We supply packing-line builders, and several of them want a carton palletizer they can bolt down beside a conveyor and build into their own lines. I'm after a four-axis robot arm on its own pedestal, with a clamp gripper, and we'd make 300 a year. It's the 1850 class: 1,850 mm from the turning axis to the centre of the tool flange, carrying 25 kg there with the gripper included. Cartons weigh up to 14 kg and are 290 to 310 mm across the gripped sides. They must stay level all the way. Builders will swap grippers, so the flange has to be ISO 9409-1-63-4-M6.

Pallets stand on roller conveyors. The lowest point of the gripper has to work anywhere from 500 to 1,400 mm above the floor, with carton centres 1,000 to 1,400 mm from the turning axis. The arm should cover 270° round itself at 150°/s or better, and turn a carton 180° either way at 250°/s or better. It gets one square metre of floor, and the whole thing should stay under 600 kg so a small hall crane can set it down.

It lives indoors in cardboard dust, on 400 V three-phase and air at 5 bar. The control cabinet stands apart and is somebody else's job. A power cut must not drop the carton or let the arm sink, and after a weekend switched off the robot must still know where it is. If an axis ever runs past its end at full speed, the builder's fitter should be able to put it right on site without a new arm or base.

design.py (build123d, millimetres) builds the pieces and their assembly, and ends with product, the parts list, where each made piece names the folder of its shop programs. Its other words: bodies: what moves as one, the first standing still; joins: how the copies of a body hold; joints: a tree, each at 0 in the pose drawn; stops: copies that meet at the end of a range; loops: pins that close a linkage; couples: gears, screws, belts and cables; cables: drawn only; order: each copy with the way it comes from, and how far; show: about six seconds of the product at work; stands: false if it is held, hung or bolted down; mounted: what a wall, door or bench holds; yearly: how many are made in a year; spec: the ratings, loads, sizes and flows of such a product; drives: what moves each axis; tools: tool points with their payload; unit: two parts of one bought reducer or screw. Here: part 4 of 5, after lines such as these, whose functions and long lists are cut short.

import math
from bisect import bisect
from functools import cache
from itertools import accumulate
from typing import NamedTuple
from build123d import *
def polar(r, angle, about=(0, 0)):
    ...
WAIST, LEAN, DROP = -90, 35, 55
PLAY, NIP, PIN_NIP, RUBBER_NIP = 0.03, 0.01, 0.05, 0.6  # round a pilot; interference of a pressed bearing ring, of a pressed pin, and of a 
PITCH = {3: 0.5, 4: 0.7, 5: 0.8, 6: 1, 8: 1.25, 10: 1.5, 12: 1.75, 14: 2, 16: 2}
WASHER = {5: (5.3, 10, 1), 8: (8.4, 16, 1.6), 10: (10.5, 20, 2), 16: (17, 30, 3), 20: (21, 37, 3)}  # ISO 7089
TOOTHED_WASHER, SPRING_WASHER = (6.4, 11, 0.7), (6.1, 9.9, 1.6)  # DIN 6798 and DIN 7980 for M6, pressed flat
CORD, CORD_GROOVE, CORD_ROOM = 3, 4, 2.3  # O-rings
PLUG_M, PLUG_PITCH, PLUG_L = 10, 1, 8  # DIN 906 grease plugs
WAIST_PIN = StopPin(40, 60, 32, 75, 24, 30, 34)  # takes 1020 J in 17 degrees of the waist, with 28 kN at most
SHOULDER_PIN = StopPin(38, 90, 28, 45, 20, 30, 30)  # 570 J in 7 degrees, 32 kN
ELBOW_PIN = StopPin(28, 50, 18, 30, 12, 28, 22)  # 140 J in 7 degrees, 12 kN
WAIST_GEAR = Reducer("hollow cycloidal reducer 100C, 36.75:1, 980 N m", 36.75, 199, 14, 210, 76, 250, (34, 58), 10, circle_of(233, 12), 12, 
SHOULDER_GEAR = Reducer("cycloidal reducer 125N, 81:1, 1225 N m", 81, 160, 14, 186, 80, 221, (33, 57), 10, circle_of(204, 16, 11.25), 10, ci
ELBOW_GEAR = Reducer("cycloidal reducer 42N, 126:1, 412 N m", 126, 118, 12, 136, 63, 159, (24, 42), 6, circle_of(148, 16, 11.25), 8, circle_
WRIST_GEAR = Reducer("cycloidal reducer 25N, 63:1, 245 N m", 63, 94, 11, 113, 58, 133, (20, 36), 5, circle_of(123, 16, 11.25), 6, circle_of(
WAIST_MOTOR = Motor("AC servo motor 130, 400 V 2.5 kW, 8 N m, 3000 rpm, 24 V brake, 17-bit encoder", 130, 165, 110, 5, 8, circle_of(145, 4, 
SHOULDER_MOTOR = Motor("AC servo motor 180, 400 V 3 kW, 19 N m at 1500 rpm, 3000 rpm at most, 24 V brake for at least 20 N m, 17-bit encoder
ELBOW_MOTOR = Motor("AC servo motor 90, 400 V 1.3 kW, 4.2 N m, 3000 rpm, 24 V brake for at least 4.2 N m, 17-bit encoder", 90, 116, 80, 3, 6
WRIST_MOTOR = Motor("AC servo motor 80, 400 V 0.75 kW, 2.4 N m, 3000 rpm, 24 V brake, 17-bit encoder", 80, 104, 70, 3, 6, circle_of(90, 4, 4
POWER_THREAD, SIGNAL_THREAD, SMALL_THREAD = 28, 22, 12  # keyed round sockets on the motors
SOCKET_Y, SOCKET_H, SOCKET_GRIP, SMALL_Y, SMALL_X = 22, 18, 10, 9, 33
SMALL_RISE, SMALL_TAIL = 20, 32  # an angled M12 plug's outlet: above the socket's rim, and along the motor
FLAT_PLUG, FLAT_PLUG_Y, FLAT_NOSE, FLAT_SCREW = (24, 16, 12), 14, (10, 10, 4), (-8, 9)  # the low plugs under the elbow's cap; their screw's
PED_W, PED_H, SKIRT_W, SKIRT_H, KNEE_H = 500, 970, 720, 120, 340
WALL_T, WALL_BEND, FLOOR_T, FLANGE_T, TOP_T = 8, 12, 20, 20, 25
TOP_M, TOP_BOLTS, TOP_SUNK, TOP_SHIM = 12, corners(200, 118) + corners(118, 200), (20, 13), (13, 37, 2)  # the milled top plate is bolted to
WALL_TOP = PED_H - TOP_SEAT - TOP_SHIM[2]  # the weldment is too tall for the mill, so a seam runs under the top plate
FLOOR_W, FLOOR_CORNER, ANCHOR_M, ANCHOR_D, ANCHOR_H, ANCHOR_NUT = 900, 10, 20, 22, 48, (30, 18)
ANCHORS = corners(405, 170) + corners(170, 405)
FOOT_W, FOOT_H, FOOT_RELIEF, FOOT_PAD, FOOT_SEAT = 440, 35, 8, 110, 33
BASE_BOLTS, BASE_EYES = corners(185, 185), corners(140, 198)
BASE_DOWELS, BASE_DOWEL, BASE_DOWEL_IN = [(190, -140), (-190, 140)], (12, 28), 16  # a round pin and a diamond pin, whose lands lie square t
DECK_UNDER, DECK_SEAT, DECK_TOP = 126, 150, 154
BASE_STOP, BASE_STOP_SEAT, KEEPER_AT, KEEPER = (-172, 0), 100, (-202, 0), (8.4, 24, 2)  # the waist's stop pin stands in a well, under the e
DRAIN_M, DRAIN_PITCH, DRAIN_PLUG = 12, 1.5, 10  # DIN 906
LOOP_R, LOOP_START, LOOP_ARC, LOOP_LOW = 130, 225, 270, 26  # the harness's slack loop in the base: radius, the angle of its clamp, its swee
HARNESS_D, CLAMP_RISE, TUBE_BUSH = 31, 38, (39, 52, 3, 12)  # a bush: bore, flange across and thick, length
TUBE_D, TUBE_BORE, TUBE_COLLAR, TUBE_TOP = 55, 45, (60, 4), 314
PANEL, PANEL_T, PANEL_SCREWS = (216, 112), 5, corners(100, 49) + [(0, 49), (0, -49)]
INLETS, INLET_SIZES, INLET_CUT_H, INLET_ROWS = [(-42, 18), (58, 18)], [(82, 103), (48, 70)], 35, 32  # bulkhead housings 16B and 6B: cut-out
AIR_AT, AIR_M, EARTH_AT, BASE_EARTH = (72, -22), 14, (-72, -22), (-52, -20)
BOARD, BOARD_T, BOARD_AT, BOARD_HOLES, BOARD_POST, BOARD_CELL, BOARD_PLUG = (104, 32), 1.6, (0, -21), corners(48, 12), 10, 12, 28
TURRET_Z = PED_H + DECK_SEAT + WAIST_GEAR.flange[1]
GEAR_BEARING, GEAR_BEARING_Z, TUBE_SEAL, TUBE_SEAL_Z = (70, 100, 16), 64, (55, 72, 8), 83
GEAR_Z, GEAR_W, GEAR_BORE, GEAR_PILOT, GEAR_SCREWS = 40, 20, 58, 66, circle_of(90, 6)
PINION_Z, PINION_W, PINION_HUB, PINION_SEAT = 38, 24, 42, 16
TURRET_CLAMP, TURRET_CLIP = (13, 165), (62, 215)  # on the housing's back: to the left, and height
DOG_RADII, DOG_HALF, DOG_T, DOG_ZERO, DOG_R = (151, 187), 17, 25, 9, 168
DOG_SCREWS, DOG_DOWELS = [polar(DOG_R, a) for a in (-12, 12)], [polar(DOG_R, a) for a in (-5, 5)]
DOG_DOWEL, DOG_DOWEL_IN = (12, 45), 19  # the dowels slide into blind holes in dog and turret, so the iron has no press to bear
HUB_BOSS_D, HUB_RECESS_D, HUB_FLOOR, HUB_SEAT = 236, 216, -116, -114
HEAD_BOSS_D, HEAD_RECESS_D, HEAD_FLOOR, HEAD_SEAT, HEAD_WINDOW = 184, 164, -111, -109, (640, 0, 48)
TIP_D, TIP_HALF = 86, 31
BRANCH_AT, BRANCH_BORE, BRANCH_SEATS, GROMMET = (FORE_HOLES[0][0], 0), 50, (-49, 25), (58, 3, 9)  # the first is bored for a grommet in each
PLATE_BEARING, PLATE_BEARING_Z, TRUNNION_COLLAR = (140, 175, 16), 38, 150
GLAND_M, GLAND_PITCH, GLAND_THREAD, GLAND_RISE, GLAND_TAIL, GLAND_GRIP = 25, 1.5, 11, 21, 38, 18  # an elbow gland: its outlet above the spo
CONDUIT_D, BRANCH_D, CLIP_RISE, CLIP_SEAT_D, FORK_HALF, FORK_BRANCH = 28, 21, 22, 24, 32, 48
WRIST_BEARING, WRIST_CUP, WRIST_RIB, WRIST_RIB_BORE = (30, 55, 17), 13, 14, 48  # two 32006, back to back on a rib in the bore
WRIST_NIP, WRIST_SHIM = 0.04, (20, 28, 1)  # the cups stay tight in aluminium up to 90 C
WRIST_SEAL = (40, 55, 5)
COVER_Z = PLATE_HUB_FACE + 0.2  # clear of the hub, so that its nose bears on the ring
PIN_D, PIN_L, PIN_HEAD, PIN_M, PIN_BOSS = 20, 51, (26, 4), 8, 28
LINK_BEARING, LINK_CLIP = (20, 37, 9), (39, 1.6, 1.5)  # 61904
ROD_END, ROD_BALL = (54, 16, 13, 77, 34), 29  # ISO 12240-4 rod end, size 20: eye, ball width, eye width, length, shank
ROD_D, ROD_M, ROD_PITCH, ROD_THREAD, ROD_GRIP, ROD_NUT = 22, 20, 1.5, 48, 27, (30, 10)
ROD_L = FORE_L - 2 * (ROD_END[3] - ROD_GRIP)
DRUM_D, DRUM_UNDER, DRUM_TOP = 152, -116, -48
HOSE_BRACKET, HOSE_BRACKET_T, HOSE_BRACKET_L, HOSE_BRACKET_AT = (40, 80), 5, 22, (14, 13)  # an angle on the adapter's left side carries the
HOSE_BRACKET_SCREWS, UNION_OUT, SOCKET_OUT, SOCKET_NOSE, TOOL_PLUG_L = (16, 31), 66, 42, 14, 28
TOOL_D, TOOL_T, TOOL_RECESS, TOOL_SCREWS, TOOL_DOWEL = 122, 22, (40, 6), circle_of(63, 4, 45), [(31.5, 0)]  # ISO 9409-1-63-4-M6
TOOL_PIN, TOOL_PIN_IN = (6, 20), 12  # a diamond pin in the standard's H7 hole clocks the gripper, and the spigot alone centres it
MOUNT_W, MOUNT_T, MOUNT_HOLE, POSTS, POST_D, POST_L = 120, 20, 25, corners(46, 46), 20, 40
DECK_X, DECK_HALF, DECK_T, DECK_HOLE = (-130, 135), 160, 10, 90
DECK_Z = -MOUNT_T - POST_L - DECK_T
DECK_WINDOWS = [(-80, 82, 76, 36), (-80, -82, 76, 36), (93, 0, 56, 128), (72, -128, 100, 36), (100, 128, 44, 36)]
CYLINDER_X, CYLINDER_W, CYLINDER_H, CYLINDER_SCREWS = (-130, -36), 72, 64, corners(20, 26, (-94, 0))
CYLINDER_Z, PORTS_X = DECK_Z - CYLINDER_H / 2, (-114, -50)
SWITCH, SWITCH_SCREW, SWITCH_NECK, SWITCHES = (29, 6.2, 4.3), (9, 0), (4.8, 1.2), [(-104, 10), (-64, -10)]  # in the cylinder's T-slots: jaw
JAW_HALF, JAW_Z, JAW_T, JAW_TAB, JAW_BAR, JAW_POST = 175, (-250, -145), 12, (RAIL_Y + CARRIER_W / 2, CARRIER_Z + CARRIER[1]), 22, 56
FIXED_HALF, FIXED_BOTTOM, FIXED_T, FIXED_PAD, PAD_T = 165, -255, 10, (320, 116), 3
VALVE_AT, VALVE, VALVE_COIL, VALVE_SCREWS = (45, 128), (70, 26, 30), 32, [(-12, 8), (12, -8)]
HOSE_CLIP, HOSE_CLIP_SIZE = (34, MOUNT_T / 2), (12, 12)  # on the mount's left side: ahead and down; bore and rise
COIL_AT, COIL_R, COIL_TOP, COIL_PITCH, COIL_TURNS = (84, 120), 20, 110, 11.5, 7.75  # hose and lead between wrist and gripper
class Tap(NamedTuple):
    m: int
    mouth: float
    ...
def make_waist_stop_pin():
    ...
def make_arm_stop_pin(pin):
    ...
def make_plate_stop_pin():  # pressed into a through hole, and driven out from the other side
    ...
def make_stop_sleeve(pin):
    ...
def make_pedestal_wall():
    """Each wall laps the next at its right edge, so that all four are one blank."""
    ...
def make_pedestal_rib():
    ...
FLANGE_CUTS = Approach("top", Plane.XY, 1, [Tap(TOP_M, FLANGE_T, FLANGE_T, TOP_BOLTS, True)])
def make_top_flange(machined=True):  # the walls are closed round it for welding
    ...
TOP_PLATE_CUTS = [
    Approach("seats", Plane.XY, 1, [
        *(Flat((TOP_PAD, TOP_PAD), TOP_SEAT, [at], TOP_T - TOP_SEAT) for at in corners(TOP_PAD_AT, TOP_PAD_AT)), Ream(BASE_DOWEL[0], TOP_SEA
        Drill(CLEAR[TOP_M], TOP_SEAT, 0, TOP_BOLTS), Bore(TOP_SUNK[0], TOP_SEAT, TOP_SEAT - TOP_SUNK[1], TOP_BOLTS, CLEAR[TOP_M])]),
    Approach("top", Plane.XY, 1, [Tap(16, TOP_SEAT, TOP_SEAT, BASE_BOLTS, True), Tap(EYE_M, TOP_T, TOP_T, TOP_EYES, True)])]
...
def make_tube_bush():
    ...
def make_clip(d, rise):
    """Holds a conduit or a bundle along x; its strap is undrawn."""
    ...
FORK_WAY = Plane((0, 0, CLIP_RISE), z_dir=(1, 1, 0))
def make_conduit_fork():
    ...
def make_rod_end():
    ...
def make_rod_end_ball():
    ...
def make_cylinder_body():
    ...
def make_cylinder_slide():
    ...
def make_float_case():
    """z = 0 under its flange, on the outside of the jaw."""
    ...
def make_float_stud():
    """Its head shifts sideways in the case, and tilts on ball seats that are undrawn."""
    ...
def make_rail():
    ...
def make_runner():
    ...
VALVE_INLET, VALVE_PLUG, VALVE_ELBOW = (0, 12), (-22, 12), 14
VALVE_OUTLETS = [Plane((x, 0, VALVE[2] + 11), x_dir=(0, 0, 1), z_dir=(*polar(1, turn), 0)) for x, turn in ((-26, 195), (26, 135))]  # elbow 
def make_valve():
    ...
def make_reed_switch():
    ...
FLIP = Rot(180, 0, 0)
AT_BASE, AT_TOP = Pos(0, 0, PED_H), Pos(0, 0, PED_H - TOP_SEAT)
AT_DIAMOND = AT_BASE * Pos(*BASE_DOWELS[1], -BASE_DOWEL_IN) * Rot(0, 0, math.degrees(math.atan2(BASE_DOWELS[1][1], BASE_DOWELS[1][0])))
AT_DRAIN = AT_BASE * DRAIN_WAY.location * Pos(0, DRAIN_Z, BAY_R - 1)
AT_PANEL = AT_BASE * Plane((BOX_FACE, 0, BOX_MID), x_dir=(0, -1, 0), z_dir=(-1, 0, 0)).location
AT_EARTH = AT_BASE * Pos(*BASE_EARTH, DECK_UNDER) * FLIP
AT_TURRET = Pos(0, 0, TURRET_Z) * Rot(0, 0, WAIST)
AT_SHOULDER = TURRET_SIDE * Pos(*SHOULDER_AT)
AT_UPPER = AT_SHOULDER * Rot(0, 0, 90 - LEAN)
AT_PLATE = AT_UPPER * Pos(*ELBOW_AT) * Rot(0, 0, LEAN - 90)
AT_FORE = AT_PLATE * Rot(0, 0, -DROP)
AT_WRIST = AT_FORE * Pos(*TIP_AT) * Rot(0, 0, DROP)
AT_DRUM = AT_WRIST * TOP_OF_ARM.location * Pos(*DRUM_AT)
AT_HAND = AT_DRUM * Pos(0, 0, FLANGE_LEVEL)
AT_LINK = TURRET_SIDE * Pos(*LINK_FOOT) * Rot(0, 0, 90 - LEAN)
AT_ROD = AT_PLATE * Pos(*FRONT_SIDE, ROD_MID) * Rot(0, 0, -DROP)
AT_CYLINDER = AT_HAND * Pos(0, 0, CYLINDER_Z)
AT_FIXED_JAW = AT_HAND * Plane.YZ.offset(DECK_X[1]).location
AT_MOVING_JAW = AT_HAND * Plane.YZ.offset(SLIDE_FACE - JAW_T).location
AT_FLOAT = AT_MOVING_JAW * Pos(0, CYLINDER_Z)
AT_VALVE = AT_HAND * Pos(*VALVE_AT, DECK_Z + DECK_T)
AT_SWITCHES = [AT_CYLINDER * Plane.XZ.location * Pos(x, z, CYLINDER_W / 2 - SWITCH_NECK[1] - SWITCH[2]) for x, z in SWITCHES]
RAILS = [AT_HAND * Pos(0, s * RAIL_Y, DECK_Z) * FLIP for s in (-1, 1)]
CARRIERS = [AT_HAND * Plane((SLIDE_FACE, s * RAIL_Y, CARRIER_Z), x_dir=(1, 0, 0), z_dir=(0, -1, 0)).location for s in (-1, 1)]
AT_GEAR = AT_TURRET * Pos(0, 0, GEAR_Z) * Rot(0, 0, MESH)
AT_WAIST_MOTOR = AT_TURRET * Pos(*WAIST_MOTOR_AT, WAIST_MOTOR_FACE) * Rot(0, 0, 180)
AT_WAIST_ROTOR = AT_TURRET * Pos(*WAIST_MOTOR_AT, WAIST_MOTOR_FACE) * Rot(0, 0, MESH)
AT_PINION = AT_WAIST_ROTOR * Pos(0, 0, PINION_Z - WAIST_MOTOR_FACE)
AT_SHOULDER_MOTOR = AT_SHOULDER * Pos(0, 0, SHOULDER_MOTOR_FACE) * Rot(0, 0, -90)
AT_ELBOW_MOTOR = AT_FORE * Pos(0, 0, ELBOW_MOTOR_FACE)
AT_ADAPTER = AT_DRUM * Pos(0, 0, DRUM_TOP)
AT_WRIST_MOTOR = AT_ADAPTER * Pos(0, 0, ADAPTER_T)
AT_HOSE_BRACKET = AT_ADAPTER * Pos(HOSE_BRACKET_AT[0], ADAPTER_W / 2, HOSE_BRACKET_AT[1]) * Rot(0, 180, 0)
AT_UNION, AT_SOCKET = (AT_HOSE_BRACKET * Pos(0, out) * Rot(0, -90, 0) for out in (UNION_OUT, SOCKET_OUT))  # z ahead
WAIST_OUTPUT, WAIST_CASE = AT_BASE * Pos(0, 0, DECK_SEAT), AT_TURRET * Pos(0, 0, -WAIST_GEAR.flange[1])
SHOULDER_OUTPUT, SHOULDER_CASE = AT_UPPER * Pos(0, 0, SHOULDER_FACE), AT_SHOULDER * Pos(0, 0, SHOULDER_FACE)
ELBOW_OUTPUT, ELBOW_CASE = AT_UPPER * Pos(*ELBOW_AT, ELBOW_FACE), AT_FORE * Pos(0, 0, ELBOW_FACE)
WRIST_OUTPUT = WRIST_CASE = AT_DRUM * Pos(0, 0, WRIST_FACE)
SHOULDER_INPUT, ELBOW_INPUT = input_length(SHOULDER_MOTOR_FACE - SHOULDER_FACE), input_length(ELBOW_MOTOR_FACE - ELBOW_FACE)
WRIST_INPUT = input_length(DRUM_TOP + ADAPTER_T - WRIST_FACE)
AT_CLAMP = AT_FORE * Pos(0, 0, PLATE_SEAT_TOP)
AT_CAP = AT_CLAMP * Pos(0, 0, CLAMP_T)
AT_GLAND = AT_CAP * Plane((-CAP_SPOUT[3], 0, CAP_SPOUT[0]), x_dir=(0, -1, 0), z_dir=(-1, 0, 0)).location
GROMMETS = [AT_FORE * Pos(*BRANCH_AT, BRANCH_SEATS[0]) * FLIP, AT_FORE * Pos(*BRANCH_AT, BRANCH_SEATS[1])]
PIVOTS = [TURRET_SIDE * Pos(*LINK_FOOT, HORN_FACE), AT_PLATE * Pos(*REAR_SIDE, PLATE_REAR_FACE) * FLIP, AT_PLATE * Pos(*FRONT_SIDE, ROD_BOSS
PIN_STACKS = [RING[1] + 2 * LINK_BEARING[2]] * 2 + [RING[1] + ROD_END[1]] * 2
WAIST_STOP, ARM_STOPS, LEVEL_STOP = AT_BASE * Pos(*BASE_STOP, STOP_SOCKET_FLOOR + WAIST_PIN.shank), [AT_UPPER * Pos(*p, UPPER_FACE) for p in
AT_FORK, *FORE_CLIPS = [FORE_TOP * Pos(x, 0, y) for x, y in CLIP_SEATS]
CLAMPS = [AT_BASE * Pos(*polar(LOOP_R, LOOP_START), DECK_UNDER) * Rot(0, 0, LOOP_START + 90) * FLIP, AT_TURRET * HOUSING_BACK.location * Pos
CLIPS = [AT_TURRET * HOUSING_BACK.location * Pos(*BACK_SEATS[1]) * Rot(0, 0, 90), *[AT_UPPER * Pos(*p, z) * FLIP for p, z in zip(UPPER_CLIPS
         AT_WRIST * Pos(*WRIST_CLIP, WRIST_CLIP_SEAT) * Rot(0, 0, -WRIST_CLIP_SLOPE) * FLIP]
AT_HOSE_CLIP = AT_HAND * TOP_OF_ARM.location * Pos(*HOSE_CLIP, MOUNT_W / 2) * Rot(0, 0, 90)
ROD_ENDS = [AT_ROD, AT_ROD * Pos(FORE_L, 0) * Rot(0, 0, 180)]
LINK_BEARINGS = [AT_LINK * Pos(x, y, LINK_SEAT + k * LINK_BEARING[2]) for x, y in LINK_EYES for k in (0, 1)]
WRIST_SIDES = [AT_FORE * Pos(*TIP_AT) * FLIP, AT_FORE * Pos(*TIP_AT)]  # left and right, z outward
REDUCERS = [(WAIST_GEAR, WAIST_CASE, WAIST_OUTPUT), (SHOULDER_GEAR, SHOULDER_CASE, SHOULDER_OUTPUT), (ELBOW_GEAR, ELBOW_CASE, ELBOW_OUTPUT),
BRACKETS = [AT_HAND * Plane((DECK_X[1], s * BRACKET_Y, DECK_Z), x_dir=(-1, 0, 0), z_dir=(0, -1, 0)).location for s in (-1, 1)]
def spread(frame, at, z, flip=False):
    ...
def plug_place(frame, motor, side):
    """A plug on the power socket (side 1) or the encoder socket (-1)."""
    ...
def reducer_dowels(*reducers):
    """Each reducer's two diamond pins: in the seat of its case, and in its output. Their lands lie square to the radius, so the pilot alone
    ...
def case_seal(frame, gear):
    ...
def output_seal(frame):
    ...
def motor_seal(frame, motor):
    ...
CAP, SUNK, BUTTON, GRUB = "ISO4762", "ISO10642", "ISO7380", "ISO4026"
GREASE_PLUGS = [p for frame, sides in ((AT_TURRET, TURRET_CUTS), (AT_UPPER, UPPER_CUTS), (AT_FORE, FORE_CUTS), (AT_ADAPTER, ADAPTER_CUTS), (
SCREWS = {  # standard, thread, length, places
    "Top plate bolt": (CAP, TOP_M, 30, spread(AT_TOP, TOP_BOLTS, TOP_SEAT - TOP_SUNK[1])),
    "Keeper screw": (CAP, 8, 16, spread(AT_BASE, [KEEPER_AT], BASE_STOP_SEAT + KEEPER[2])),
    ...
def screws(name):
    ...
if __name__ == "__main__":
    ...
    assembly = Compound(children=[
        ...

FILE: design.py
        *[p * make_dowel(ANCHOR_M, ANCHOR_H) for p in spread(Pos(), ANCHORS, 0)],  # Floor anchor
        *[p * make_ring(*WASHER[ANCHOR_M]) for p in spread(Pos(), ANCHORS, FLOOR_T)],  # Anchor washer
        *[p * make_nut(ANCHOR_M, *ANCHOR_NUT) for p in spread(Pos(), ANCHORS, FLOOR_T + WASHER[ANCHOR_M][2])],  # Anchor nut
        *[Rot(0, 0, a) * make_pedestal_wall() for a in (0, 90, 180, 270)],  # Pedestal wall
        *[Rot(0, 0, a) * Plane.XZ.offset(-WALL_T / 2).location * make_pedestal_rib() for a in (0, 90, 180, 270)],  # Pedestal rib
        Pos(0, 0, WALL_TOP - FLANGE_T) * make_top_flange(),  # Top flange-1
        *[p * make_ring(*TOP_SHIM) for p in spread(Pos(), TOP_BOLTS, WALL_TOP)],  # Top plate shim
        AT_TOP * make_top_plate(),  # Top plate-1
        AT_BASE * Pos(*BASE_DOWELS[0], -BASE_DOWEL_IN) * make_dowel(*BASE_DOWEL),  # Base dowel-1
        AT_DIAMOND * make_diamond_pin(*BASE_DOWEL, BASE_DOWEL_IN),  # Diamond pin-1
        AT_BASE * make_base(),  # Base-1
        *[p * make_ring(*WASHER[16]) for p in spread(AT_BASE, BASE_BOLTS, FOOT_SEAT)],  # Base washer
        AT_EARTH * make_earth_lug(),  # Earth lug-1
        AT_EARTH * Pos(0, 0, 1) * make_ring(*TOOTHED_WASHER),  # Toothed washer-1
        AT_BASE * make_cable_tube(),  # Cable tube-1
        *[p * make_tube_bush() for p in (AT_BASE * Pos(0, 0, TUBE_OUTSIDE[0][1]) * FLIP, AT_BASE * Pos(0, 0, TUBE_TOP))],  # Tube bush
        *[p * make_clip(HARNESS_D, CLAMP_RISE) for p in CLAMPS],  # Harness clamp
        WAIST_STOP * make_waist_stop_pin(),  # Waist stop pin-1
        WAIST_STOP * make_stop_sleeve(WAIST_PIN),  # Waist stop sleeve-1
        AT_BASE * Pos(*KEEPER_AT, BASE_STOP_SEAT) * make_ring(*KEEPER),  # Keeper washer-1
        AT_DRAIN * screw(GRUB, DRAIN_M, DRAIN_PLUG),  # Drain plug-1
        AT_PANEL * make_connector_plate(),  # Connector plate-1
        AT_PANEL * Pos(*INLETS[0], PANEL_T) * make_inlet(*INLET_SIZES[0]),  # Power inlet-1
        AT_PANEL * Pos(*INLETS[1], PANEL_T) * make_inlet(*INLET_SIZES[1]),  # Signal inlet-1
        *[p * make_air_bulkhead() for p in (AT_PANEL * Pos(*AIR_AT, PANEL_T), AT_UNION)],  # Air bulkhead
        *[p * FLIP * make_nut(AIR_M, 17, 4) for p in (AT_PANEL * Pos(*AIR_AT), *(q * Pos(0, 0, -HOSE_BRACKET_T) for q in (AT_UNION, AT_SOCKET)))],  # Bulkhead nut
        AT_PANEL * Pos(*EARTH_AT, PANEL_T) * make_ring(*WASHER[5]),  # Earth washer-1
        *[p * make_ring(3, 4.2, BOARD_POST) for p in spread(AT_PANEL, BOARD_SCREWS, PANEL_T, True)],  # Board standoff
        AT_PANEL * Pos(*BOARD_AT, PANEL_T - BOARD_POST) * FLIP * make_battery_board(),  # Battery board-1
        AT_TURRET * make_turret(),  # Turret-1
        AT_TURRET * Pos(0, 0, -DOG_T) * make_stop_dog(),  # Stop dog-1
        *[p * make_dowel(*DOG_DOWEL) for p in spread(AT_TURRET, DOG_DOWELS, -DOG_DOWEL_IN)],  # Dog dowel
        AT_TURRET * Pos(0, 0, TUBE_SEAL_Z) * make_ring(*TUBE_SEAL),  # Tube seal-1
        AT_TURRET * Pos(0, 0, GEAR_BEARING_Z) * make_outer_ring(GEAR_BEARING),  # Gear bearing outer-1
        AT_TURRET * Pos(0, 0, GEAR_BEARING_Z) * make_inner_ring(GEAR_BEARING),  # Gear bearing inner-1
        WAIST_CASE * make_reducer_case(WAIST_GEAR),  # Waist reducer case-1
        WAIST_OUTPUT * make_reducer_output(WAIST_GEAR),  # Waist reducer output-1
        AT_GEAR * make_waist_input(),  # Waist reducer input-1
        AT_GEAR * make_centre_gear(),  # Centre gear-1
        AT_PINION * make_waist_pinion(),  # Waist pinion-1
        AT_PINION * Pos(0, 0, PINION_SEAT) * FLIP * make_pin_washer(),  # Pinion washer-1
        AT_WAIST_MOTOR * make_motor_stator(WAIST_MOTOR),  # Waist motor stator-1
        AT_WAIST_ROTOR * make_motor_rotor(WAIST_MOTOR),  # Waist motor rotor-1
        AT_WAIST_MOTOR * make_motor_brake(WAIST_MOTOR),  # Waist motor brake-1
        AT_WAIST_MOTOR * make_motor_encoder(WAIST_MOTOR),  # Waist motor encoder-1
        SHOULDER_CASE * make_reducer_case(SHOULDER_GEAR),  # Shoulder reducer case-1
        SHOULDER_OUTPUT * make_reducer_output(SHOULDER_GEAR),  # Shoulder reducer output-1
        AT_SHOULDER_MOTOR * make_input_gear(SHOULDER_GEAR, SHOULDER_MOTOR, SHOULDER_INPUT),  # Shoulder reducer input-1
        AT_SHOULDER_MOTOR * make_motor_stator(SHOULDER_MOTOR),  # Shoulder motor stator-1
        AT_SHOULDER_MOTOR * make_motor_rotor(SHOULDER_MOTOR),  # Shoulder motor rotor-1
        AT_SHOULDER_MOTOR * make_motor_brake(SHOULDER_MOTOR),  # Shoulder motor brake-1
        AT_SHOULDER_MOTOR * make_motor_encoder(SHOULDER_MOTOR),  # Shoulder motor encoder-1
        *[plug_place(f, m, 1) * make_elbow_plug(POWER_THREAD) for f, m in ((AT_WAIST_MOTOR, WAIST_MOTOR), (AT_SHOULDER_MOTOR, SHOULDER_MOTOR))],  # Power plug
        *[plug_place(f, m, -1) * make_elbow_plug(SIGNAL_THREAD) for f, m in ((AT_WAIST_MOTOR, WAIST_MOTOR), (AT_SHOULDER_MOTOR, SHOULDER_MOTOR))],  # Encoder plug
        AT_UPPER * make_upper_arm(),  # Upper arm-1
        *[p * make_ring(*WASHER[10]) for p in spread(AT_UPPER, SHOULDER_GEAR.out_at, HUB_SEAT, True)],  # Shoulder washer
        *[p * make_ring(*WASHER[8]) for p in spread(AT_UPPER * Pos(*ELBOW_AT), ELBOW_GEAR.out_at, HEAD_SEAT, True)],  # Elbow washer
        ARM_STOPS[0] * make_arm_stop_pin(SHOULDER_PIN),  # Shoulder stop pin-1
        ARM_STOPS[0] * make_stop_sleeve(SHOULDER_PIN),  # Shoulder stop sleeve-1
        ARM_STOPS[1] * make_arm_stop_pin(ELBOW_PIN),  # Elbow stop pin-1
        LEVEL_STOP * make_plate_stop_pin(),  # Plate stop pin-1
        *[p * make_stop_sleeve(ELBOW_PIN) for p in (ARM_STOPS[1], LEVEL_STOP)],  # Stop sleeve
        *reducer_dowels(*REDUCERS[:2]),  # Large reducer dowel
        *reducer_dowels(*REDUCERS[2:]),  # Small reducer dowel
        AT_FORE * make_forearm(),  # Forearm-1
        ELBOW_CASE * make_reducer_case(ELBOW_GEAR),  # Elbow reducer case-1
        ELBOW_OUTPUT * make_reducer_output(ELBOW_GEAR),  # Elbow reducer output-1
        AT_ELBOW_MOTOR * make_input_gear(ELBOW_GEAR, ELBOW_MOTOR, ELBOW_INPUT),  # Elbow reducer input-1
        AT_ELBOW_MOTOR * make_motor_stator(ELBOW_MOTOR),  # Elbow motor stator-1
        AT_ELBOW_MOTOR * make_motor_rotor(ELBOW_MOTOR),  # Elbow motor rotor-1
        AT_ELBOW_MOTOR * make_motor_brake(ELBOW_MOTOR),  # Elbow motor brake-1
        AT_ELBOW_MOTOR * make_motor_encoder(ELBOW_MOTOR),  # Elbow motor encoder-1
        plug_place(AT_ELBOW_MOTOR, ELBOW_MOTOR, 1) * make_flat_plug(),  # Flat power plug-1
        plug_place(AT_ELBOW_MOTOR, ELBOW_MOTOR, -1) * make_flat_plug(),  # Flat encoder plug-1
        plug_place(AT_WRIST_MOTOR, WRIST_MOTOR, 1) * make_small_plug(),  # Small power plug-1
        plug_place(AT_WRIST_MOTOR, WRIST_MOTOR, -1) * make_small_plug(),  # Small encoder plug-1
        AT_CAP * make_motor_cap(),  # Motor cap-1
        AT_GLAND * make_conduit_gland(),  # Conduit gland-1
        *[p * make_grommet() for p in GROMMETS],  # Forearm grommet
        *[p * make_clip(CONDUIT_D, CLIP_RISE) for p in CLIPS],  # Conduit clip
        AT_FORK * make_conduit_fork(),  # Conduit fork-1
        AT_PLATE * make_elbow_plate(),  # Elbow plate-1
        AT_PLATE * Pos(0, 0, PLATE_BEARING_Z) * make_outer_ring(PLATE_BEARING),  # Plate bearing outer-1
        AT_PLATE * Pos(0, 0, PLATE_BEARING_Z) * make_inner_ring(PLATE_BEARING),  # Plate bearing inner-1
        AT_CLAMP * make_clamp_ring(),  # Clamp ring-1
        AT_PLATE * Pos(0, 0, COVER_Z) * make_bearing_cover(),  # Bearing cover-1
        AT_LINK * make_rear_link(),  # Rear link-1
        *[p * make_outer_ring(LINK_BEARING) for p in LINK_BEARINGS],  # Link bearing outer
        *[p * make_inner_ring(LINK_BEARING) for p in LINK_BEARINGS],  # Link bearing inner
        *[p * make_circlip(31, *LINK_CLIP[::2]) for p in spread(AT_LINK, LINK_EYES, LINK_SEAT + 2 * LINK_BEARING[2])],  # Link circlip
        *[p * Pos(0, 0, z) * make_pivot_pin() for p, z in zip(PIVOTS, PIN_STACKS)],  # Pivot pin
        *[p * make_distance_ring() for p in PIVOTS],  # Distance ring
        *[p * Pos(0, 0, -PIN_BOSS) * FLIP * make_pin_washer() for p in PIVOTS],  # Pin washer
        AT_ROD * Plane.YZ.offset(ROD_END[3] - ROD_GRIP).location * make_levelling_rod(),  # Levelling rod-1
        ROD_ENDS[0] * make_rod_end(),  # Elbow rod end-1
        ROD_ENDS[0] * make_rod_end_ball(),  # Elbow rod ball-1
        ROD_ENDS[0] * Plane.YZ.offset(ROD_END[3]).location * make_nut(ROD_M, *ROD_NUT),  # Elbow rod nut-1
        ROD_ENDS[1] * make_rod_end(),  # Wrist rod end-1
        ROD_ENDS[1] * make_rod_end_ball(),  # Wrist rod ball-1
        ROD_ENDS[1] * Plane.YZ.offset(ROD_END[3]).location * make_nut(ROD_M, *ROD_NUT),  # Wrist rod nut-1
        *[p * Pos(0, 0, WRIST_RIB / 2) * make_bearing_cup() for p in WRIST_SIDES],  # Wrist bearing outer
        *[p * Pos(0, 0, WRIST_RIB / 2) * make_bearing_cone() for p in WRIST_SIDES],  # Wrist bearing inner
        *[p * Pos(0, 0, TIP_HALF - WRIST_SEAL[2]) * make_ring(*WRIST_SEAL) for p in WRIST_SIDES],  # Wrist seal
        AT_WRIST * Pos(0, 0, SLEEVE_FLOOR) * make_ring(*WRIST_SHIM),  # Wrist shim-1
        AT_WRIST * make_wrist_housing(),  # Wrist housing-1
        AT_WRIST * make_wrist_shaft(),  # Wrist shaft-1
        AT_WRIST * make_wrist_sleeve(),  # Wrist sleeve-1
        AT_ADAPTER * make_motor_adapter(),  # Motor adapter-1
        AT_HOSE_BRACKET * make_hose_bracket(),  # Hose bracket-1
        AT_SOCKET * make_tool_socket(),  # Tool socket-1
        AT_SOCKET * Pos(0, 0, SOCKET_NOSE) * make_tool_plug(),  # Tool plug-1
        WRIST_CASE * make_reducer_case(WRIST_GEAR),  # Wrist reducer case-1
        WRIST_OUTPUT * make_reducer_output(WRIST_GEAR),  # Wrist reducer output-1
        AT_WRIST_MOTOR * make_input_gear(WRIST_GEAR, WRIST_MOTOR, WRIST_INPUT),  # Wrist reducer input-1
        AT_WRIST_MOTOR * make_motor_stator(WRIST_MOTOR),  # Wrist motor stator-1
        AT_WRIST_MOTOR * make_motor_rotor(WRIST_MOTOR),  # Wrist motor rotor-1
        AT_WRIST_MOTOR * make_motor_brake(WRIST_MOTOR),  # Wrist motor brake-1
        AT_WRIST_MOTOR * make_motor_encoder(WRIST_MOTOR),  # Wrist motor encoder-1
        *[p * make_ring(*SPRING_WASHER) for p in spread(AT_WRIST_MOTOR, WRIST_MOTOR.at, WRIST_MOTOR.ends[0])],  # Motor washer
        AT_HAND * make_tool_flange(),  # Tool flange-1
        case_seal(WAIST_CASE, WAIST_GEAR) * make_o_ring(198),  # O-ring 198-1
        case_seal(SHOULDER_CASE, SHOULDER_GEAR) * make_o_ring(171),  # O-ring 171-1
        case_seal(ELBOW_CASE, ELBOW_GEAR) * make_o_ring(121),  # O-ring 121-1
        *[p * make_o_ring(97) for p in (output_seal(WAIST_OUTPUT), motor_seal(AT_WAIST_MOTOR, WAIST_MOTOR), output_seal(SHOULDER_OUTPUT), motor_seal(AT_SHOULDER_MOTOR, SHOULDER_MOTOR), case_seal(WRIST_CASE, WRIST_GEAR))],  # O-ring 97
        *[p * make_o_ring(65) for p in (output_seal(ELBOW_OUTPUT), motor_seal(AT_ELBOW_MOTOR, ELBOW_MOTOR), AT_DRUM * Pos(0, 0, DRUM_TOP - CORD_ROOM / 2))],  # O-ring 65
        *[p * make_o_ring(50) for p in (output_seal(WRIST_OUTPUT), motor_seal(AT_WRIST_MOTOR, WRIST_MOTOR))],  # O-ring 50
        AT_HAND * make_gripper_mount(),  # Gripper mount-1
        AT_HAND * Pos(*TOOL_DOWEL[0], -TOOL_PIN_IN) * make_diamond_pin(*TOOL_PIN, TOOL_PIN_IN, PLAY),  # Tool dowel-1
        *[p * make_gripper_post() for p in spread(AT_HAND, POSTS, DECK_Z + DECK_T)],  # Gripper post
        AT_HAND * Pos(0, 0, DECK_Z) * make_gripper_plate(),  # Gripper plate-1
        *[p * make_jaw_bracket() for p in BRACKETS],  # Jaw bracket
        AT_FIXED_JAW * make_fixed_jaw(),  # Fixed jaw-1
        *[p * make_ring(*WASHER[8]) for p in spread(AT_FIXED_JAW, FIXED_SCREWS, FIXED_T)],  # Fixed jaw washer
        AT_FIXED_JAW * Pos(0, FIXED_BOTTOM + 5 + FIXED_PAD[1] / 2, -PAD_T) * make_jaw_pad(),  # Jaw pad-1
        AT_CYLINDER * make_cylinder_body(),  # Cylinder body-1
        AT_CYLINDER * make_cylinder_slide(),  # Cylinder slide-1
        *[p * make_rail() for p in RAILS],  # Guide rail
        *[p * make_runner() for p in RAILS],  # Guide runner
        *[p * make_jaw_carrier() for p in CARRIERS],  # Jaw carrier
        AT_MOVING_JAW * make_moving_jaw(),  # Moving jaw-1
        AT_FLOAT * make_float_case(),  # Floating joint case-1
        AT_FLOAT * make_float_stud(),  # Floating joint stud-1
        *[AT_MOVING_JAW * Pos(0, z, JAW_T) * make_jaw_strip() for z in (JAW_Z[0] + JAW_BAR / 2, JAW_Z[1] - JAW_BAR / 2)],  # Jaw strip
        AT_VALVE * make_valve(),  # Valve-1
        AT_HOSE_CLIP * make_clip(*HOSE_CLIP_SIZE),  # Hose clip-1
        *[p * make_reed_switch() for p in AT_SWITCHES],  # Reed switch
        *[p * screw(GRUB, PLUG_M, PLUG_L) for p in GREASE_PLUGS],  # Grease plug
        *screws("Top plate bolt"),  # Top plate bolt
        *screws("Keeper screw"),  # Keeper screw
        *screws("Stop screw"),  # Stop screw
        *screws("Base bolt"),  # Base bolt
        *screws("Panel screw"),  # Panel screw
        *screws("Inlet screw"),  # Inlet screw
        *screws("Earth screw"),  # Earth screw
        *screws("Base earth screw"),  # Base earth screw
        *screws("Board screw"),  # Board screw
        *screws("Waist output screw"),  # Waist output screw
        *screws("Waist case screw"),  # Waist case screw
        *screws("Centre gear screw"),  # Centre gear screw
        *screws("Pinion screw"),  # Pinion screw
        *screws("Waist motor screw"),  # Waist motor screw
        *screws("Dog screw"),  # Dog screw
        *screws("Shoulder case screw"),  # Shoulder case screw
        *screws("Shoulder output screw"),  # Shoulder output screw
        *screws("Shoulder motor screw"),  # Shoulder motor screw
        *screws("Shoulder input screw"),  # Shoulder input screw
        *screws("Elbow case screw"),  # Elbow case screw
        *screws("Elbow output screw"),  # Elbow output screw
        *screws("Elbow motor screw"),  # Elbow motor screw
        *screws("Elbow input screw"),  # Elbow input screw

        *screws("Cover screw"),  # Cover screw
        *screws("Clamp screw"),  # Clamp screw
        *screws("Plug screw"),  # Plug screw
        *screws("Cap screw"),  # Cap screw
        *screws("Wrist case screw"),  # Wrist case screw
        *screws("Wrist output screw"),  # Wrist output screw
        *screws("Wrist motor screw"),  # Wrist motor screw
        *screws("Wrist input screw"),  # Wrist input screw
        *screws("Shaft flange screw"),  # Shaft flange screw
        *screws("Preload screw"),  # Preload screw
        *screws("Pin screw"),  # Pin screw
        *screws("Clip screw"),  # Clip screw
        *screws("Hose bracket screw"),  # Hose bracket screw
        *screws("Mount screw"),  # Mount screw
        *screws("Post screw"),  # Post screw
        *screws("Cylinder screw"),  # Cylinder screw
        *screws("Jaw screw"),  # Jaw screw
        *screws("Floating joint screw"),  # Floating joint screw
        *screws("Rail screw"),  # Rail screw
        *screws("Runner screw"),  # Runner screw
        *screws("Bracket screw"),  # Bracket screw
        *screws("Fixed jaw screw"),  # Fixed jaw screw
        *screws("Valve screw"),  # Valve screw
        *screws("Switch screw"),  # Switch screw
    ])


# ================================================================ the product
def n(name, *numbers):
    """Names of copies: those numbered, or all of a kind of screw, or the only one."""
    return [f"{name}-{k}" for k in numbers or range(1, len(SCREWS[name][3]) + 1 if name in SCREWS else 2)]


def each(*names):
    return [copy for name in names for copy in n(name)]


def point(frame, x=0, y=0, z=0):
    return [round(v, 3) for v in (frame * Pos(x, y, z)).position]


def heading(frame, x=0, y=0, z=1):
    return [round(v, 6) for v in ((frame * Pos(x, y, z)).position - frame.position).normalized()]


def threads(*sides):
    """The tapped holes of a made piece."""
    return [{"male": False, "d": c.m, "pitch": c.pitch, "from": point(s.plane.location, x, y, c.mouth), "to": point(s.plane.location, x, y, c.mouth - s.way * c.depth)}
            for s in sides for c in s.cuts if isinstance(c, Tap) for x, y in c.at]


def thread(male, d, pitch, start, end):
    return {"male": male, "d": d, "pitch": pitch, "from": list(start), "to": list(end)}


def made(name, material, finish, *sides, **more):
    return {name: {"folder": name.lower().replace(" ", "_"), "material": material, "finish": finish, **({"threads": threads(*sides)} if threads(*sides) else {}), **more}}


def bought(what, finish, grams, material="steel", **more):
    return {"bought": what, "finish": finish, "material": material, "grams": grams, **more}


def drive_pieces(axis, gear, motor):
    """A reducer and a motor, as they are sold."""
    z, face, big = socket_z(motor), motor.square / 2, motor.square > 100
    sockets = ([thread(True, d, 1.5, (face + SOCKET_H, y, z), (face + 4, y, z)) for y, d in ((SOCKET_Y, POWER_THREAD), (-SOCKET_Y, SIGNAL_THREAD))] if big else
               [thread(True, SMALL_THREAD, 1, (SMALL_X + 8, y, z), (SMALL_X, y, z)) for y in (SMALL_Y, -SMALL_Y)] if motor is WRIST_MOTOR else
               [thread(False, 3, PITCH[3], (SMALL_X, y, z), (SMALL_X - 9, y, z)) for y in (FLAT_PLUG_Y + FLAT_SCREW[0], -FLAT_PLUG_Y - FLAT_SCREW[0])])
    return {f"{axis} reducer case": bought(gear.name, "blackened steel", gear.grams[0]),
            f"{axis} reducer output": bought(gear.name, "steel", gear.grams[1], threads=[thread(False, gear.out_m, PITCH[gear.out_m], (x, y, 0), (x, y, 2.5 * gear.out_m)) for x, y in gear.out_at]),
            f"{axis} reducer input": bought(gear.name, "steel", gear.grams[2], **({"threads": [thread(False, 6, 1, (x, y, 0), (x, y, -16)) for x, y in GEAR_SCREWS]} if gear is WAIST_GEAR else {})),
            f"{axis} motor stator": bought(motor.name, BLACK, motor.grams[0]),
            f"{axis} motor rotor": bought(motor.name, "steel", motor.grams[1], threads=[thread(False, motor.tip_m, PITCH[motor.tip_m], (0, 0, -motor.shaft), (0, 0, 2.6 * motor.tip_m - motor.shaft))]),
            f"{axis} motor brake": bought(motor.name, BLACK, motor.grams[2], **({"threads": sockets} if big else {})),
            f"{axis} motor encoder": bought(motor.name, BLACK, motor.grams[3], "aluminium", **({} if big else {"threads": sockets}))}


def rod_end_pieces(end, what):
    return {f"{end} rod end": bought(what, "zinc steel", 300, threads=[thread(False, ROD_M, ROD_PITCH, (ROD_END[3], 0, 0), (ROD_END[3] - ROD_GRIP - 8, 0, 0))]), f"{end} rod ball": bought(what, "steel", 35)}


def motor_case(axis):
    return each(f"{axis} motor stator", f"{axis} motor brake", f"{axis} motor encoder")


def motor_unit(axis):
    return motor_case(axis) + n(f"{axis} motor rotor")


def reducer_body(axis):
    return each(f"{axis} reducer case", f"{axis} reducer output")


def motor_group(axis, seal, way):
    """On the bench a motor gets its O-ring and the reducer's input gear, which is sold loose."""
    return {"group": f"{axis.lower()} motor", "steps": [put(motor_unit(axis), UP, 50), put(seal, way, 80), put(n(f"{axis} reducer input"), way, 70), screwed(f"{axis} input screw")]}


def plugged(k):
    return put(n("Grease plug", k), heading(GREASE_PLUGS[k - 1]), 20)


def pivot(k):
    return [f"{name}-{k}" for name in ("Pivot pin", "Distance ring", "Pin washer", "Pin screw")]


def put(copies, way, travel):
    return {"put": copies, "from": list(way), "travel": travel}


def screwed(name, *numbers):
    """A step that drives screws of one kind, all from one side."""
    _, _, length, places = SCREWS[name]
    return put(n(name, *numbers), heading(places[numbers[0] - 1 if numbers else 0]), length + 10)


def hinge(name, on, moves, frame, z=0, **more):
    return {"name": name, "type": "hinge", "on": on, "moves": moves, "at": point(frame, z=z), "axis": heading(frame), **more}


def via(body, frame, at, way):
    return [body, point(frame, *at), heading(frame, *way)]


def cable(d, finish, *through):
    return {"d": d, "finish": finish, "through": list(through)}


ORANGE, BLACK, CONDUIT, LEAD_BLACK, AIR = "#f03c14 paint", "#1c1e22 paint", "#8c8c84 plastic", "black rubber", "#d8dcdc plastic"
CYLINDER, GUIDE = "compact air cylinder with magnet piston, bore 50, stroke 50, 6 bar", "linear ball guide, size 15, rail 120 long, 100 N m of pitch moment"
FLOAT = "flanged floating joint M10 x 1.5 for a 50 mm cylinder, 1 mm of offset and 5 degrees of tilt, 4 kN"
UP, DOWN, RIGHT, LEFT, AHEAD, BEHIND = (0, 0, 1), (0, 0, -1), heading(AT_SHOULDER), heading(AT_SHOULDER, z=-1), heading(AT_TURRET, 1, 0, 0), heading(AT_TURRET, -1, 0, 0)
OUT, IN = heading(AT_PANEL), heading(AT_PANEL, z=-1)
WALLS, EIGHT = n("Pedestal wall", 1, 2, 3, 4), range(1, 9)
SHOULDER_WASHERS, ELBOW_WASHERS = (n(f"{axis} washer", *range(1, len(gear.out_at) + 1)) for axis, gear in (("Shoulder", SHOULDER_GEAR), ("Elbow", ELBOW_GEAR)))
BETWEEN = 90 - LEAN + DROP  # by how much the forearm is folded from straight


def behind_inlet(k, x, y):
    return via("ground", AT_PANEL, (INLETS[k][0] + x, INLETS[k][1] + y, PANEL_T - 14), DOWN)


def past_the_pillar(lane, side):
    """From the inlets to the clamp under the deck, on the left (1) or the right of the stop's pillar."""
    frames = [(-190, 62, 0), (-112, 22, -80), (-114, -38, -85)] if side > 0 else [(-176, -62, 0)]
    return [via("ground", AT_BASE * Pos(x, y, DECK_UNDER - CLAMP_RISE) * Rot(0, 0, turn), (0, *lane), (1, 0, 0)) for x, y, turn in frames]


def through(body, clip, rise=CLIP_RISE, half=9, lane=(0, 0)):
    """Into a clip and out of it."""
    return [via(body, clip, (x, lane[0], rise + lane[1]), (1, 0, 0)) for x in (-half, half)]


def round_the_waist(lane, side=-1):
    """To the clamp under the base's deck, round the slack loop and up the tube to the clamp on the turret. Each line has its lane: to the left, and up."""
    high, bend = DECK_UNDER - CLAMP_RISE, 60
    fall = math.degrees(math.atan2(high - LOOP_LOW, math.radians(LOOP_ARC) * LOOP_R))
    loop = [AT_BASE * Rot(0, 0, LOOP_START + LOOP_ARC * k / 6) * Pos(LOOP_R, 0, high + (LOOP_LOW - high) * k / 6) * Rot(0, 0, 90) * Rot(0, fall if 0 < k < 6 else 0, 0) for k in range(7)]
    rise = [AT_BASE * Pos(-106, 40, LOOP_LOW) * Rot(0, 0, -75), AT_BASE * Pos(-bend, 0, LOOP_LOW), AT_BASE * Pos(0, 0, LOOP_LOW + bend) * Rot(0, -90, 0)]
    top = [AT_TURRET * Pos(*at) * Rot(0, 0, 90) * Rot(0, -90, 0) for at in ((0, 0, TUBE_TOP + PED_H - TURRET_Z - 6), (7, *TURRET_CLAMP))]
    return past_the_pillar(lane, side) + [via(body, frame, (0, *lane), (1, 0, 0)) for body, frames in (("ground", loop + rise), ("turret", top)) for frame in frames]


def into_elbow_plug(frame, motor, side):
    return via("turret", plug_place(frame, motor, side), (ELBOW_TAIL, 0, ELBOW_RISE), (-1, 0, 0))


def into_flat_plug(side):
    """From the cap's spout, round the encoder."""
    z = socket_z(ELBOW_MOTOR)
    return [via("forearm", AT_ELBOW_MOTOR, (-39, side * 22, z - 1), (0.55, side, 0)), via("forearm", AT_ELBOW_MOTOR, (14, side * 49, z), (1, 0, 0)),
            via("forearm", plug_place(AT_ELBOW_MOTOR, ELBOW_MOTOR, side), (FLAT_PLUG[0] / 2, 0, FLAT_PLUG[2] / 2), (-1, 0, 0))]


def into_small_plug(side):
    """From the conduit's end, over the hose bracket and round the front of the wrist motor."""
    return [via("wrist", AT_ADAPTER, (10, 64 + 4.5 * side, 33), (1, -0.1, 0.15)), via("wrist", AT_ADAPTER, (64 + 3 * side, 42 + 6 * side, 40 + 5 * side), (0.35, -1, 0.3)), via("wrist", plug_place(AT_WRIST_MOTOR, WRIST_MOTOR, side), (SMALL_TAIL, 0, SMALL_RISE), (-1, 0, 0))]


def coiled(strand, port_at):
    """One strand of the twin coil, then down through the clip on the gripper's mount to the valve."""
    top, lead = COIL_TOP - strand * COIL_PITCH / 2, -COIL_PITCH / (2 * math.pi * COIL_R)
    coil = [via("wrist", AT_HAND, (*polar(COIL_R, 90 * k - 90, COIL_AT), top - COIL_PITCH * k / 4), (*polar(1, 90 * k), lead)) for k in range(round(4 * COIL_TURNS) + 1)]
    return [*coil, *through("hand", AT_HOSE_CLIP, HOSE_CLIP_SIZE[1], lane=(6 * strand - 3, 0)), via("hand", AT_VALVE, (port_at[0], -VALVE[1] / 2 - 12, port_at[1]), (0, 1, 0))]


# The conduit is clipped on both sides of the arm's joints, the loose lines are clamped on both sides of the waist, and each free span is cut for its joint's whole range:
#   waist: 1.2 m between the two clamps, which twists 130 degrees a metre at the stops; shoulder: 0.38 m; elbow: 0.53 m; wrist pivot: 0.4 m.
#   flange: a coil of 1 m, from the union and the socket on the wrist's bracket to the clip on the gripper's mount. It lies above the mount, beside the flange and the drum.
# The conduit runs from the turret through the upper arm and over the elbow to a fork; from there to the wrist, and through the forearm to the elbow motor.
TO_FORK = [*through("turret", CLIPS[0]), via("turret", AT_TURRET, (17, 153, 203), (0.1, 1, -0.15)), via("turret", AT_TURRET, (116, 217, 196), (1, -0.3, 0.2)),
           *through("upper arm", CLIPS[1]), via("upper arm", AT_UPPER, (139, 17, -158), (1, -0.05, -0.15)), via("upper arm", AT_UPPER, (340, -4, -172), (1, 0, 0)), via("upper arm", AT_UPPER, (660, 10, -153), (1, 0.1, 0.15)),
           *through("upper arm", CLIPS[2]), via("upper arm", AT_UPPER, (878, 39, -178), (1, 0.7, -0.25)), via("elbow plate", AT_FORE, (-122, 129, -68), (0.8, 0.1, 1)), via("forearm", AT_FORE, (20, 129, -3), (1, -0.2, 0.1)),
           via("forearm", AT_FORK, (-FORK_HALF, 0, CLIP_RISE), (1, 0, 0))]
TO_WRIST = [via("forearm", AT_FORK, (FORK_HALF, 0, CLIP_RISE), (1, 0, 0)), *through("forearm", CLIPS[3]), *through("forearm", CLIPS[4]), via("forearm", AT_FORE, (686, 95, -87), (1, -0.6, -0.9)),
            via("wrist", AT_WRIST, (-2, 72, -109), (0, -1, 0.1)), *through("wrist", CLIPS[5]), via("wrist", CLIPS[5], (34, -4, CLIP_RISE), (1, -0.32, 0))]
TO_CAP = [via("forearm", AT_FORK * FORK_WAY.location, (0, 0, z), UP) for z in (12, FORK_BRANCH)] + [
    via("forearm", AT_FORE, (238, 94, -117), (0.6, -1, -0.85)), via("forearm", AT_FORE, (229, 16, -120), (-0.5, -0.9, 0.9)), via("forearm", GROMMETS[0], (0, 0, GROMMET[1]), DOWN), via("forearm", GROMMETS[1], (0, 0, GROMMET[1]), UP),
    via("forearm", AT_FORE, (172, -74, 102), (-0.85, -1, 0.2)), via("forearm", AT_FORE, (16, -158, 114), (-1, 0, 0)), *(via("forearm", AT_GLAND, (x, 0, GLAND_RISE), (-1, 0, 0)) for x in (GLAND_TAIL, GLAND_TAIL - GLAND_GRIP))]
IN_GLAND = [via("forearm", AT_GLAND, (0, 0, z), DOWN) for z in (2, -GLAND_THREAD)]
CABLES = [
    # waist motor and shoulder motor: power with brake and earth, then encoder
    cable(10, LEAD_BLACK, behind_inlet(0, -10, 6), *round_the_waist((9.5, -0.5), 1), via("turret", AT_TURRET, (-52, 8, 210), (-1, -0.15, 0)), via("turret", AT_TURRET, (-160, -45, 200), (-1, -1.2, 0.2)),
          via("turret", AT_TURRET, (-186, -122, 290), UP), into_elbow_plug(AT_WAIST_MOTOR, WAIST_MOTOR, 1)),
    cable(7, LEAD_BLACK, behind_inlet(1, 14, 8), *round_the_waist((7, 8.5)), via("turret", AT_TURRET, (-45, -6, 200), (-1, -0.2, 0)), via("turret", AT_TURRET, (-150, -36, 222), (-1, -0.8, 0.7)),
          into_elbow_plug(AT_WAIST_MOTOR, WAIST_MOTOR, -1)),
    cable(12, LEAD_BLACK, behind_inlet(0, -28, 6), *round_the_waist((-8.5, -2), 1), via("turret", AT_TURRET, (12, -32, 214), (0.1, -1, 0)), via("turret", AT_TURRET, (70, -135, 150), (1, -0.3, -0.6)),
          via("turret", AT_TURRET, (172, -120, 118), (1, 0, 0)), into_elbow_plug(AT_SHOULDER_MOTOR, SHOULDER_MOTOR, 1)),
    cable(7, LEAD_BLACK, behind_inlet(1, 0, 8), *round_the_waist((-7.5, 8.5)), via("turret", AT_TURRET, (20, -30, 198), (0.1, -1, 0)), via("turret", AT_TURRET, (70, -112, 164), (1, -0.3, -0.4)),
          via("turret", AT_TURRET, (140, -125, 135), (1, -0.4, -0.3)), into_elbow_plug(AT_SHOULDER_MOTOR, SHOULDER_MOTOR, -1)),
    # the corrugated conduit and its branch, bent to twice their diameter or more; the six lines in it fill 45 % of its bore, and are all drawn on its axis
    cable(CONDUIT_D, CONDUIT, *TO_FORK, *TO_WRIST),
    cable(BRANCH_D, CONDUIT, *TO_CAP[1:]),
    # elbow motor and wrist motor: power with brake and earth, then encoder
    cable(7, LEAD_BLACK, behind_inlet(0, 10, 6), *round_the_waist((1.5, -4.5), 1), *TO_FORK, *TO_CAP, *IN_GLAND, *into_flat_plug(1)),
    cable(6, LEAD_BLACK, behind_inlet(1, -14, 8), *round_the_waist((1, 3)), *TO_FORK, *TO_CAP, *IN_GLAND, *into_flat_plug(-1)),
    cable(7, LEAD_BLACK, behind_inlet(0, 26, 6), *round_the_waist((0, 11), 1), *TO_FORK, *TO_WRIST, *into_small_plug(1)),
    cable(6, LEAD_BLACK, behind_inlet(1, 0, -8), *round_the_waist((7, -9)), *TO_FORK, *TO_WRIST, *into_small_plug(-1)),
    # the gripper's hose and lead end on the wrist's bracket; a twin coil plugs in there, and is renewed by itself
    cable(6, AIR, via("ground", AT_PANEL, (*AIR_AT, PANEL_T - 22), DOWN), *round_the_waist((0.5, -11.5)), *TO_FORK, *TO_WRIST, via("wrist", AT_UNION, (0, 0, -22), UP)),
    cable(5, LEAD_BLACK, behind_inlet(1, 14, -8), *round_the_waist((-6, -10.5)), *TO_FORK, *TO_WRIST, via("wrist", AT_SOCKET, (0, 0, -14), UP)),
    cable(6, AIR, via("wrist", AT_UNION, (0, 0, 12), UP), *coiled(0, VALVE_INLET)),
    cable(5, LEAD_BLACK, via("wrist", AT_SOCKET, (0, 0, SOCKET_NOSE + TOOL_PLUG_L), UP), *coiled(1, VALVE_PLUG)),
    *[cable(6, AIR, via("hand", AT_VALVE * outlet.location, (0, 0, VALVE_ELBOW), UP), via("hand", AT_VALVE, (x, y, outlet.origin.Z), way), via("hand", AT_HAND, (port_x, DECK_WINDOWS[0][1], DECK_Z + DECK_T), DOWN),
            via("hand", AT_CYLINDER, (port_x, CYLINDER_W / 2 + 14, 0), (0, -1, 0)))
      for outlet, (x, y, way), port_x in zip(VALVE_OUTLETS, ((-70, -20, (-1, -0.8, -0.1)), (-30, 18, (-1, -0.1, 0))), PORTS_X[::-1])],
    *[cable(3, LEAD_BLACK, via("hand", switch, (SWITCH[0] / 2, 0, SWITCH[2] / 2), (1, 0, 0)), via("hand", switch, (CYLINDER_X[1] - x, 0, SWITCH[2] / 2), (1, 0, 0)), via("hand", AT_HAND, (-z / 2, -10, DECK_Z + 4), (0, 0.5, 1)),
            via("hand", AT_HAND, (8 - z / 2, 45, DECK_Z + 24), (0.2, 1, 0)), via("hand", AT_VALVE, (VALVE_PLUG[0] - z / 4, -VALVE[1] / 2 - 12, VALVE_PLUG[1] + 3), (0, 1, 0))) for switch, (x, z) in zip(AT_SWITCHES, SWITCHES)],
    # the battery's lead, which joins the encoders' cables at the signal inlet, and the base's earth wire
    cable(4, LEAD_BLACK, via("ground", AT_PANEL, (BOARD_AT[0] + BOARD_PLUG, BOARD_AT[1], PANEL_T - BOARD_POST - BOARD_T - 7), DOWN), via("ground", AT_PANEL, (36, -6, -44), (0.4, 1, 0)), behind_inlet(1, -14, -8)[:2] + [OUT]),
    cable(4, "#b4c81e plastic", behind_inlet(0, 0, -10), via("ground", AT_BASE, (-170, 54, 68), (1, 0, 0)), via("ground", AT_BASE, (-94, 20, 86), (0, -1, 0.7)), via("ground", AT_EARTH, (-34, 0, 10), (1, 0.2, -0.5)), via("ground", AT_EARTH, (-16, 0, 3), (1, 0, 0))),
]

product = {
    "name": "Four-axis carton palletizer, 1850 type, on its pedestal",
    "yearly": 300,
    "stands": False,
    "mounted": ["Floor plate-1", *n("Floor anchor", *EIGHT)],
    "pieces": {
        **made("Floor plate", "mild steel S235", ORANGE), **made("Pedestal wall", "mild steel S235", ORANGE),
        **made("Pedestal rib", "mild steel S235", ORANGE), **made("Top flange", "mild steel S235", ORANGE, FLANGE_CUTS), **made("Top plate", "mild steel S235", ORANGE, *TOP_PLATE_CUTS),
        **made("Base", "cast iron", ORANGE, *BASE_CUTS), **made("Cable tube", "steel C45", "blackened steel"), **made("Connector plate", "mild steel S235", ORANGE, PANEL_CUTS),
        **made("Battery board", "FR4", "green plastic"), **made("Turret", "cast iron", ORANGE, *TURRET_CUTS), **made("Stop dog", "steel C45", "blackened steel"),
        **made("Centre gear", "case-hardening steel 16MnCr5", "steel"), **made("Waist pinion", "case-hardening steel 16MnCr5", "steel"), **made("Pinion washer", "steel C45", "blackened steel"),
        # the foundry delivers the three A356 castings heat-treated to T6, which the threads and screw seats in them need; the treatment is no step of this shop
        **made("Upper arm", "aluminium A356", ORANGE, *UPPER_CUTS), **made("Forearm", "aluminium A356", ORANGE, *FORE_CUTS), **made("Motor cap", "ABS", "#202226 plastic", CAP_CUTS),
        **made("Elbow plate", "ductile iron", ORANGE, *PLATE_CUTS), **made("Bearing cover", "aluminium 6061-T6", ORANGE), **made("Clamp ring", "steel C45", "blackened steel", CLAMP_CUTS), **made("Rear link", "ductile iron", ORANGE),
        **made("Pivot pin", "alloy steel 42CrMo4", "zinc steel", PIN_CUTS), **made("Distance ring", "steel C45", "blackened steel"), **made("Pin washer", "steel C45", ORANGE),
        **made("Levelling rod", "steel C45", "chrome", threads=[thread(True, ROD_M, ROD_PITCH, (0, 0, a), (0, 0, b)) for a, b in ((0, ROD_THREAD - 4), (ROD_L, ROD_L - ROD_THREAD + 4))]),
        **made("Wrist housing", "aluminium A356", ORANGE, *WRIST_CUTS), **made("Wrist shaft", "alloy steel 42CrMo4", ORANGE, *SHAFT_CUTS), **made("Wrist sleeve", "steel C45", ORANGE),
        **made("Motor adapter", "aluminium 6061-T6", "aluminium", *ADAPTER_CUTS), **made("Tool flange", "aluminium 7075-T6", ORANGE, *TOOL_CUTS),
        **made("Gripper mount", "aluminium 6061-T6", "aluminium", *MOUNT_CUTS), **made("Gripper post", "aluminium 6061-T6", "aluminium"), **made("Gripper plate", "aluminium 6061-T6", "aluminium", DECK_CUTS),
        **made("Jaw bracket", "aluminium 6061-T6", "aluminium", *BRACKET_CUTS), **made("Fixed jaw", "aluminium 6061-T6", "aluminium"), **made("Moving jaw", "aluminium 6061-T6", "aluminium", JAW_CUTS),
        **made("Jaw carrier", "aluminium 6061-T6", "aluminium", *CARRIER_CUTS), **made("Jaw pad", "rubber NBR", "grey rubber"), **made("Jaw strip", "rubber NBR", "grey rubber"),
        **made("Hose bracket", "aluminium 6061-T6", "aluminium"),
        # hot-rolled bar, since drawn bar has lost the stretch that a stop needs
        **made("Waist stop pin", "mild steel S235", "zinc steel"), **made("Shoulder stop pin", "mild steel S235", "zinc steel"),
        **made("Elbow stop pin", "mild steel S235", "zinc steel"), **made("Plate stop pin", "mild steel S235", "zinc steel"),
        **drive_pieces("Waist", WAIST_GEAR, WAIST_MOTOR), **drive_pieces("Shoulder", SHOULDER_GEAR, SHOULDER_MOTOR), **drive_pieces("Elbow", ELBOW_GEAR, ELBOW_MOTOR), **drive_pieces("Wrist", WRIST_GEAR, WRIST_MOTOR),
        **{f"{name} {ring}": bought(what, "steel", grams / 2) for name, what, grams in (("Gear bearing", "ball bearing 61914, 70 x 100 x 16", 340), ("Plate bearing", "sealed crossed roller bearing RB14016, 140 x 175 x 16", 1000),
           ("Link bearing", "ball bearing 61904-2RS, 20 x 37 x 9", 38)) for ring in ("inner", "outer")},
        **{f"Wrist bearing {ring}": bought("tapered roller bearing 32006, 30 x 55 x 17", "steel", grams) for ring, grams in (("inner", 118), ("outer", 54))},
        "Link circlip": bought("circlip DIN 472 37", "blackened steel", 4, "spring steel", flexible=True), "Wrist shim": bought("shim rings DIN 988 20 x 28, a pack of about 1 mm", "steel", 2.4),
        **{f"O-ring {d}": {"bought": f"ORING {d}x{CORD}"} for d in (198, 171, 121, 97, 65, 50)},
        **{name: {"bought": f"{standard} M{m}x{length}"} for name, (standard, m, length, _) in SCREWS.items()},
        "Base dowel": {"bought": "ISO2338 12x28"}, "Base washer": {"bought": "ISO7089 M16"}, "Earth washer": {"bought": "ISO7089 M5"},
        "Tool dowel": bought("hardened and ground diamond dowel pin, head {2:g} g6, shank {0} p6, {1} long".format(*TOOL_PIN, TOOL_PIN[0] - PLAY), "steel", 4),
        **{name: bought("hardened and ground diamond dowel pin, head {0} g6, shank {0} p6, {1} long".format(*gear.dowel), "steel", grams)
           for name, gear, grams in (("Large reducer dowel", WAIST_GEAR, 9), ("Small reducer dowel", ELBOW_GEAR, 2.4))},
        "Anchor washer": {"bought": "ISO7089 M20"}, "Anchor nut": {"bought": "ISO4032 M20"},
        # the 190 mm of each anchor that lie in the concrete are left out
        "Floor anchor": bought("bonded anchor stud M20, class 8.8", "zinc steel", 118, threads=[thread(True, ANCHOR_M, 2.5, (0, 0, 0), (0, 0, ANCHOR_H))]),
        "Top plate shim": bought("shim washers 13 x 37, a pack of about 2 mm", "steel", 15, "stainless steel 304"), "Diamond pin": bought("hardened and ground diamond dowel pin, head 12 g6, shank 12 r6, 28 long", "steel", 20),
        "Dog dowel": bought("hardened dowel pin ISO 8734 {} x {}".format(*DOG_DOWEL), "steel", 40), "Keeper washer": bought("large washer ISO 7093 M8", "zinc steel", 6),
        **{name: bought(f"polyurethane buffer sleeve {pin.tip_d} x {pin.sleeve_d} x {pin.tip}, 95 Shore A", "black rubber", grams, "rubber")
           for name, pin, grams in (("Waist stop sleeve", WAIST_PIN, 17), ("Shoulder stop sleeve", SHOULDER_PIN, 15), ("Stop sleeve", ELBOW_PIN, 9))},
        "Drain plug": bought("taper plug DIN 906 M12 x 1.5, with sealant", "zinc steel", 7, threads=[thread(True, DRAIN_M, DRAIN_PITCH, (0, 0, 0), (0, 0, -DRAIN_PLUG))]),
        "Grease plug": bought("taper plug DIN 906 M10 x 1, with sealant", "zinc steel", 4, threads=[thread(True, PLUG_M, PLUG_PITCH, (0, 0, 0), (0, 0, -PLUG_L))]),
        "Shoulder washer": {"bought": "ISO7089 M10"}, "Elbow washer": {"bought": "ISO7089 M8"},  # 300 HV: the heads alone would sink into the aluminium
        "Board standoff": {"bought": "STANDOFF M3x10"}, "Elbow rod nut": {"bought": "ISO4035 M20x1.5", "finish": "blackened steel"}, "Fixed jaw washer": {"bought": "ISO7089 M8"},
        **{name: bought("shaft seal {} x {} x {}".format(*size), "black rubber", grams, "rubber NBR") for name, size, grams in (("Tube seal", TUBE_SEAL, 20), ("Wrist seal", WRIST_SEAL, 9))},
        "Forearm grommet": bought("slit conduit grommet for a 50 mm hole, with a rib for 21 mm corrugated conduit", "black rubber", 26, "rubber NBR"),
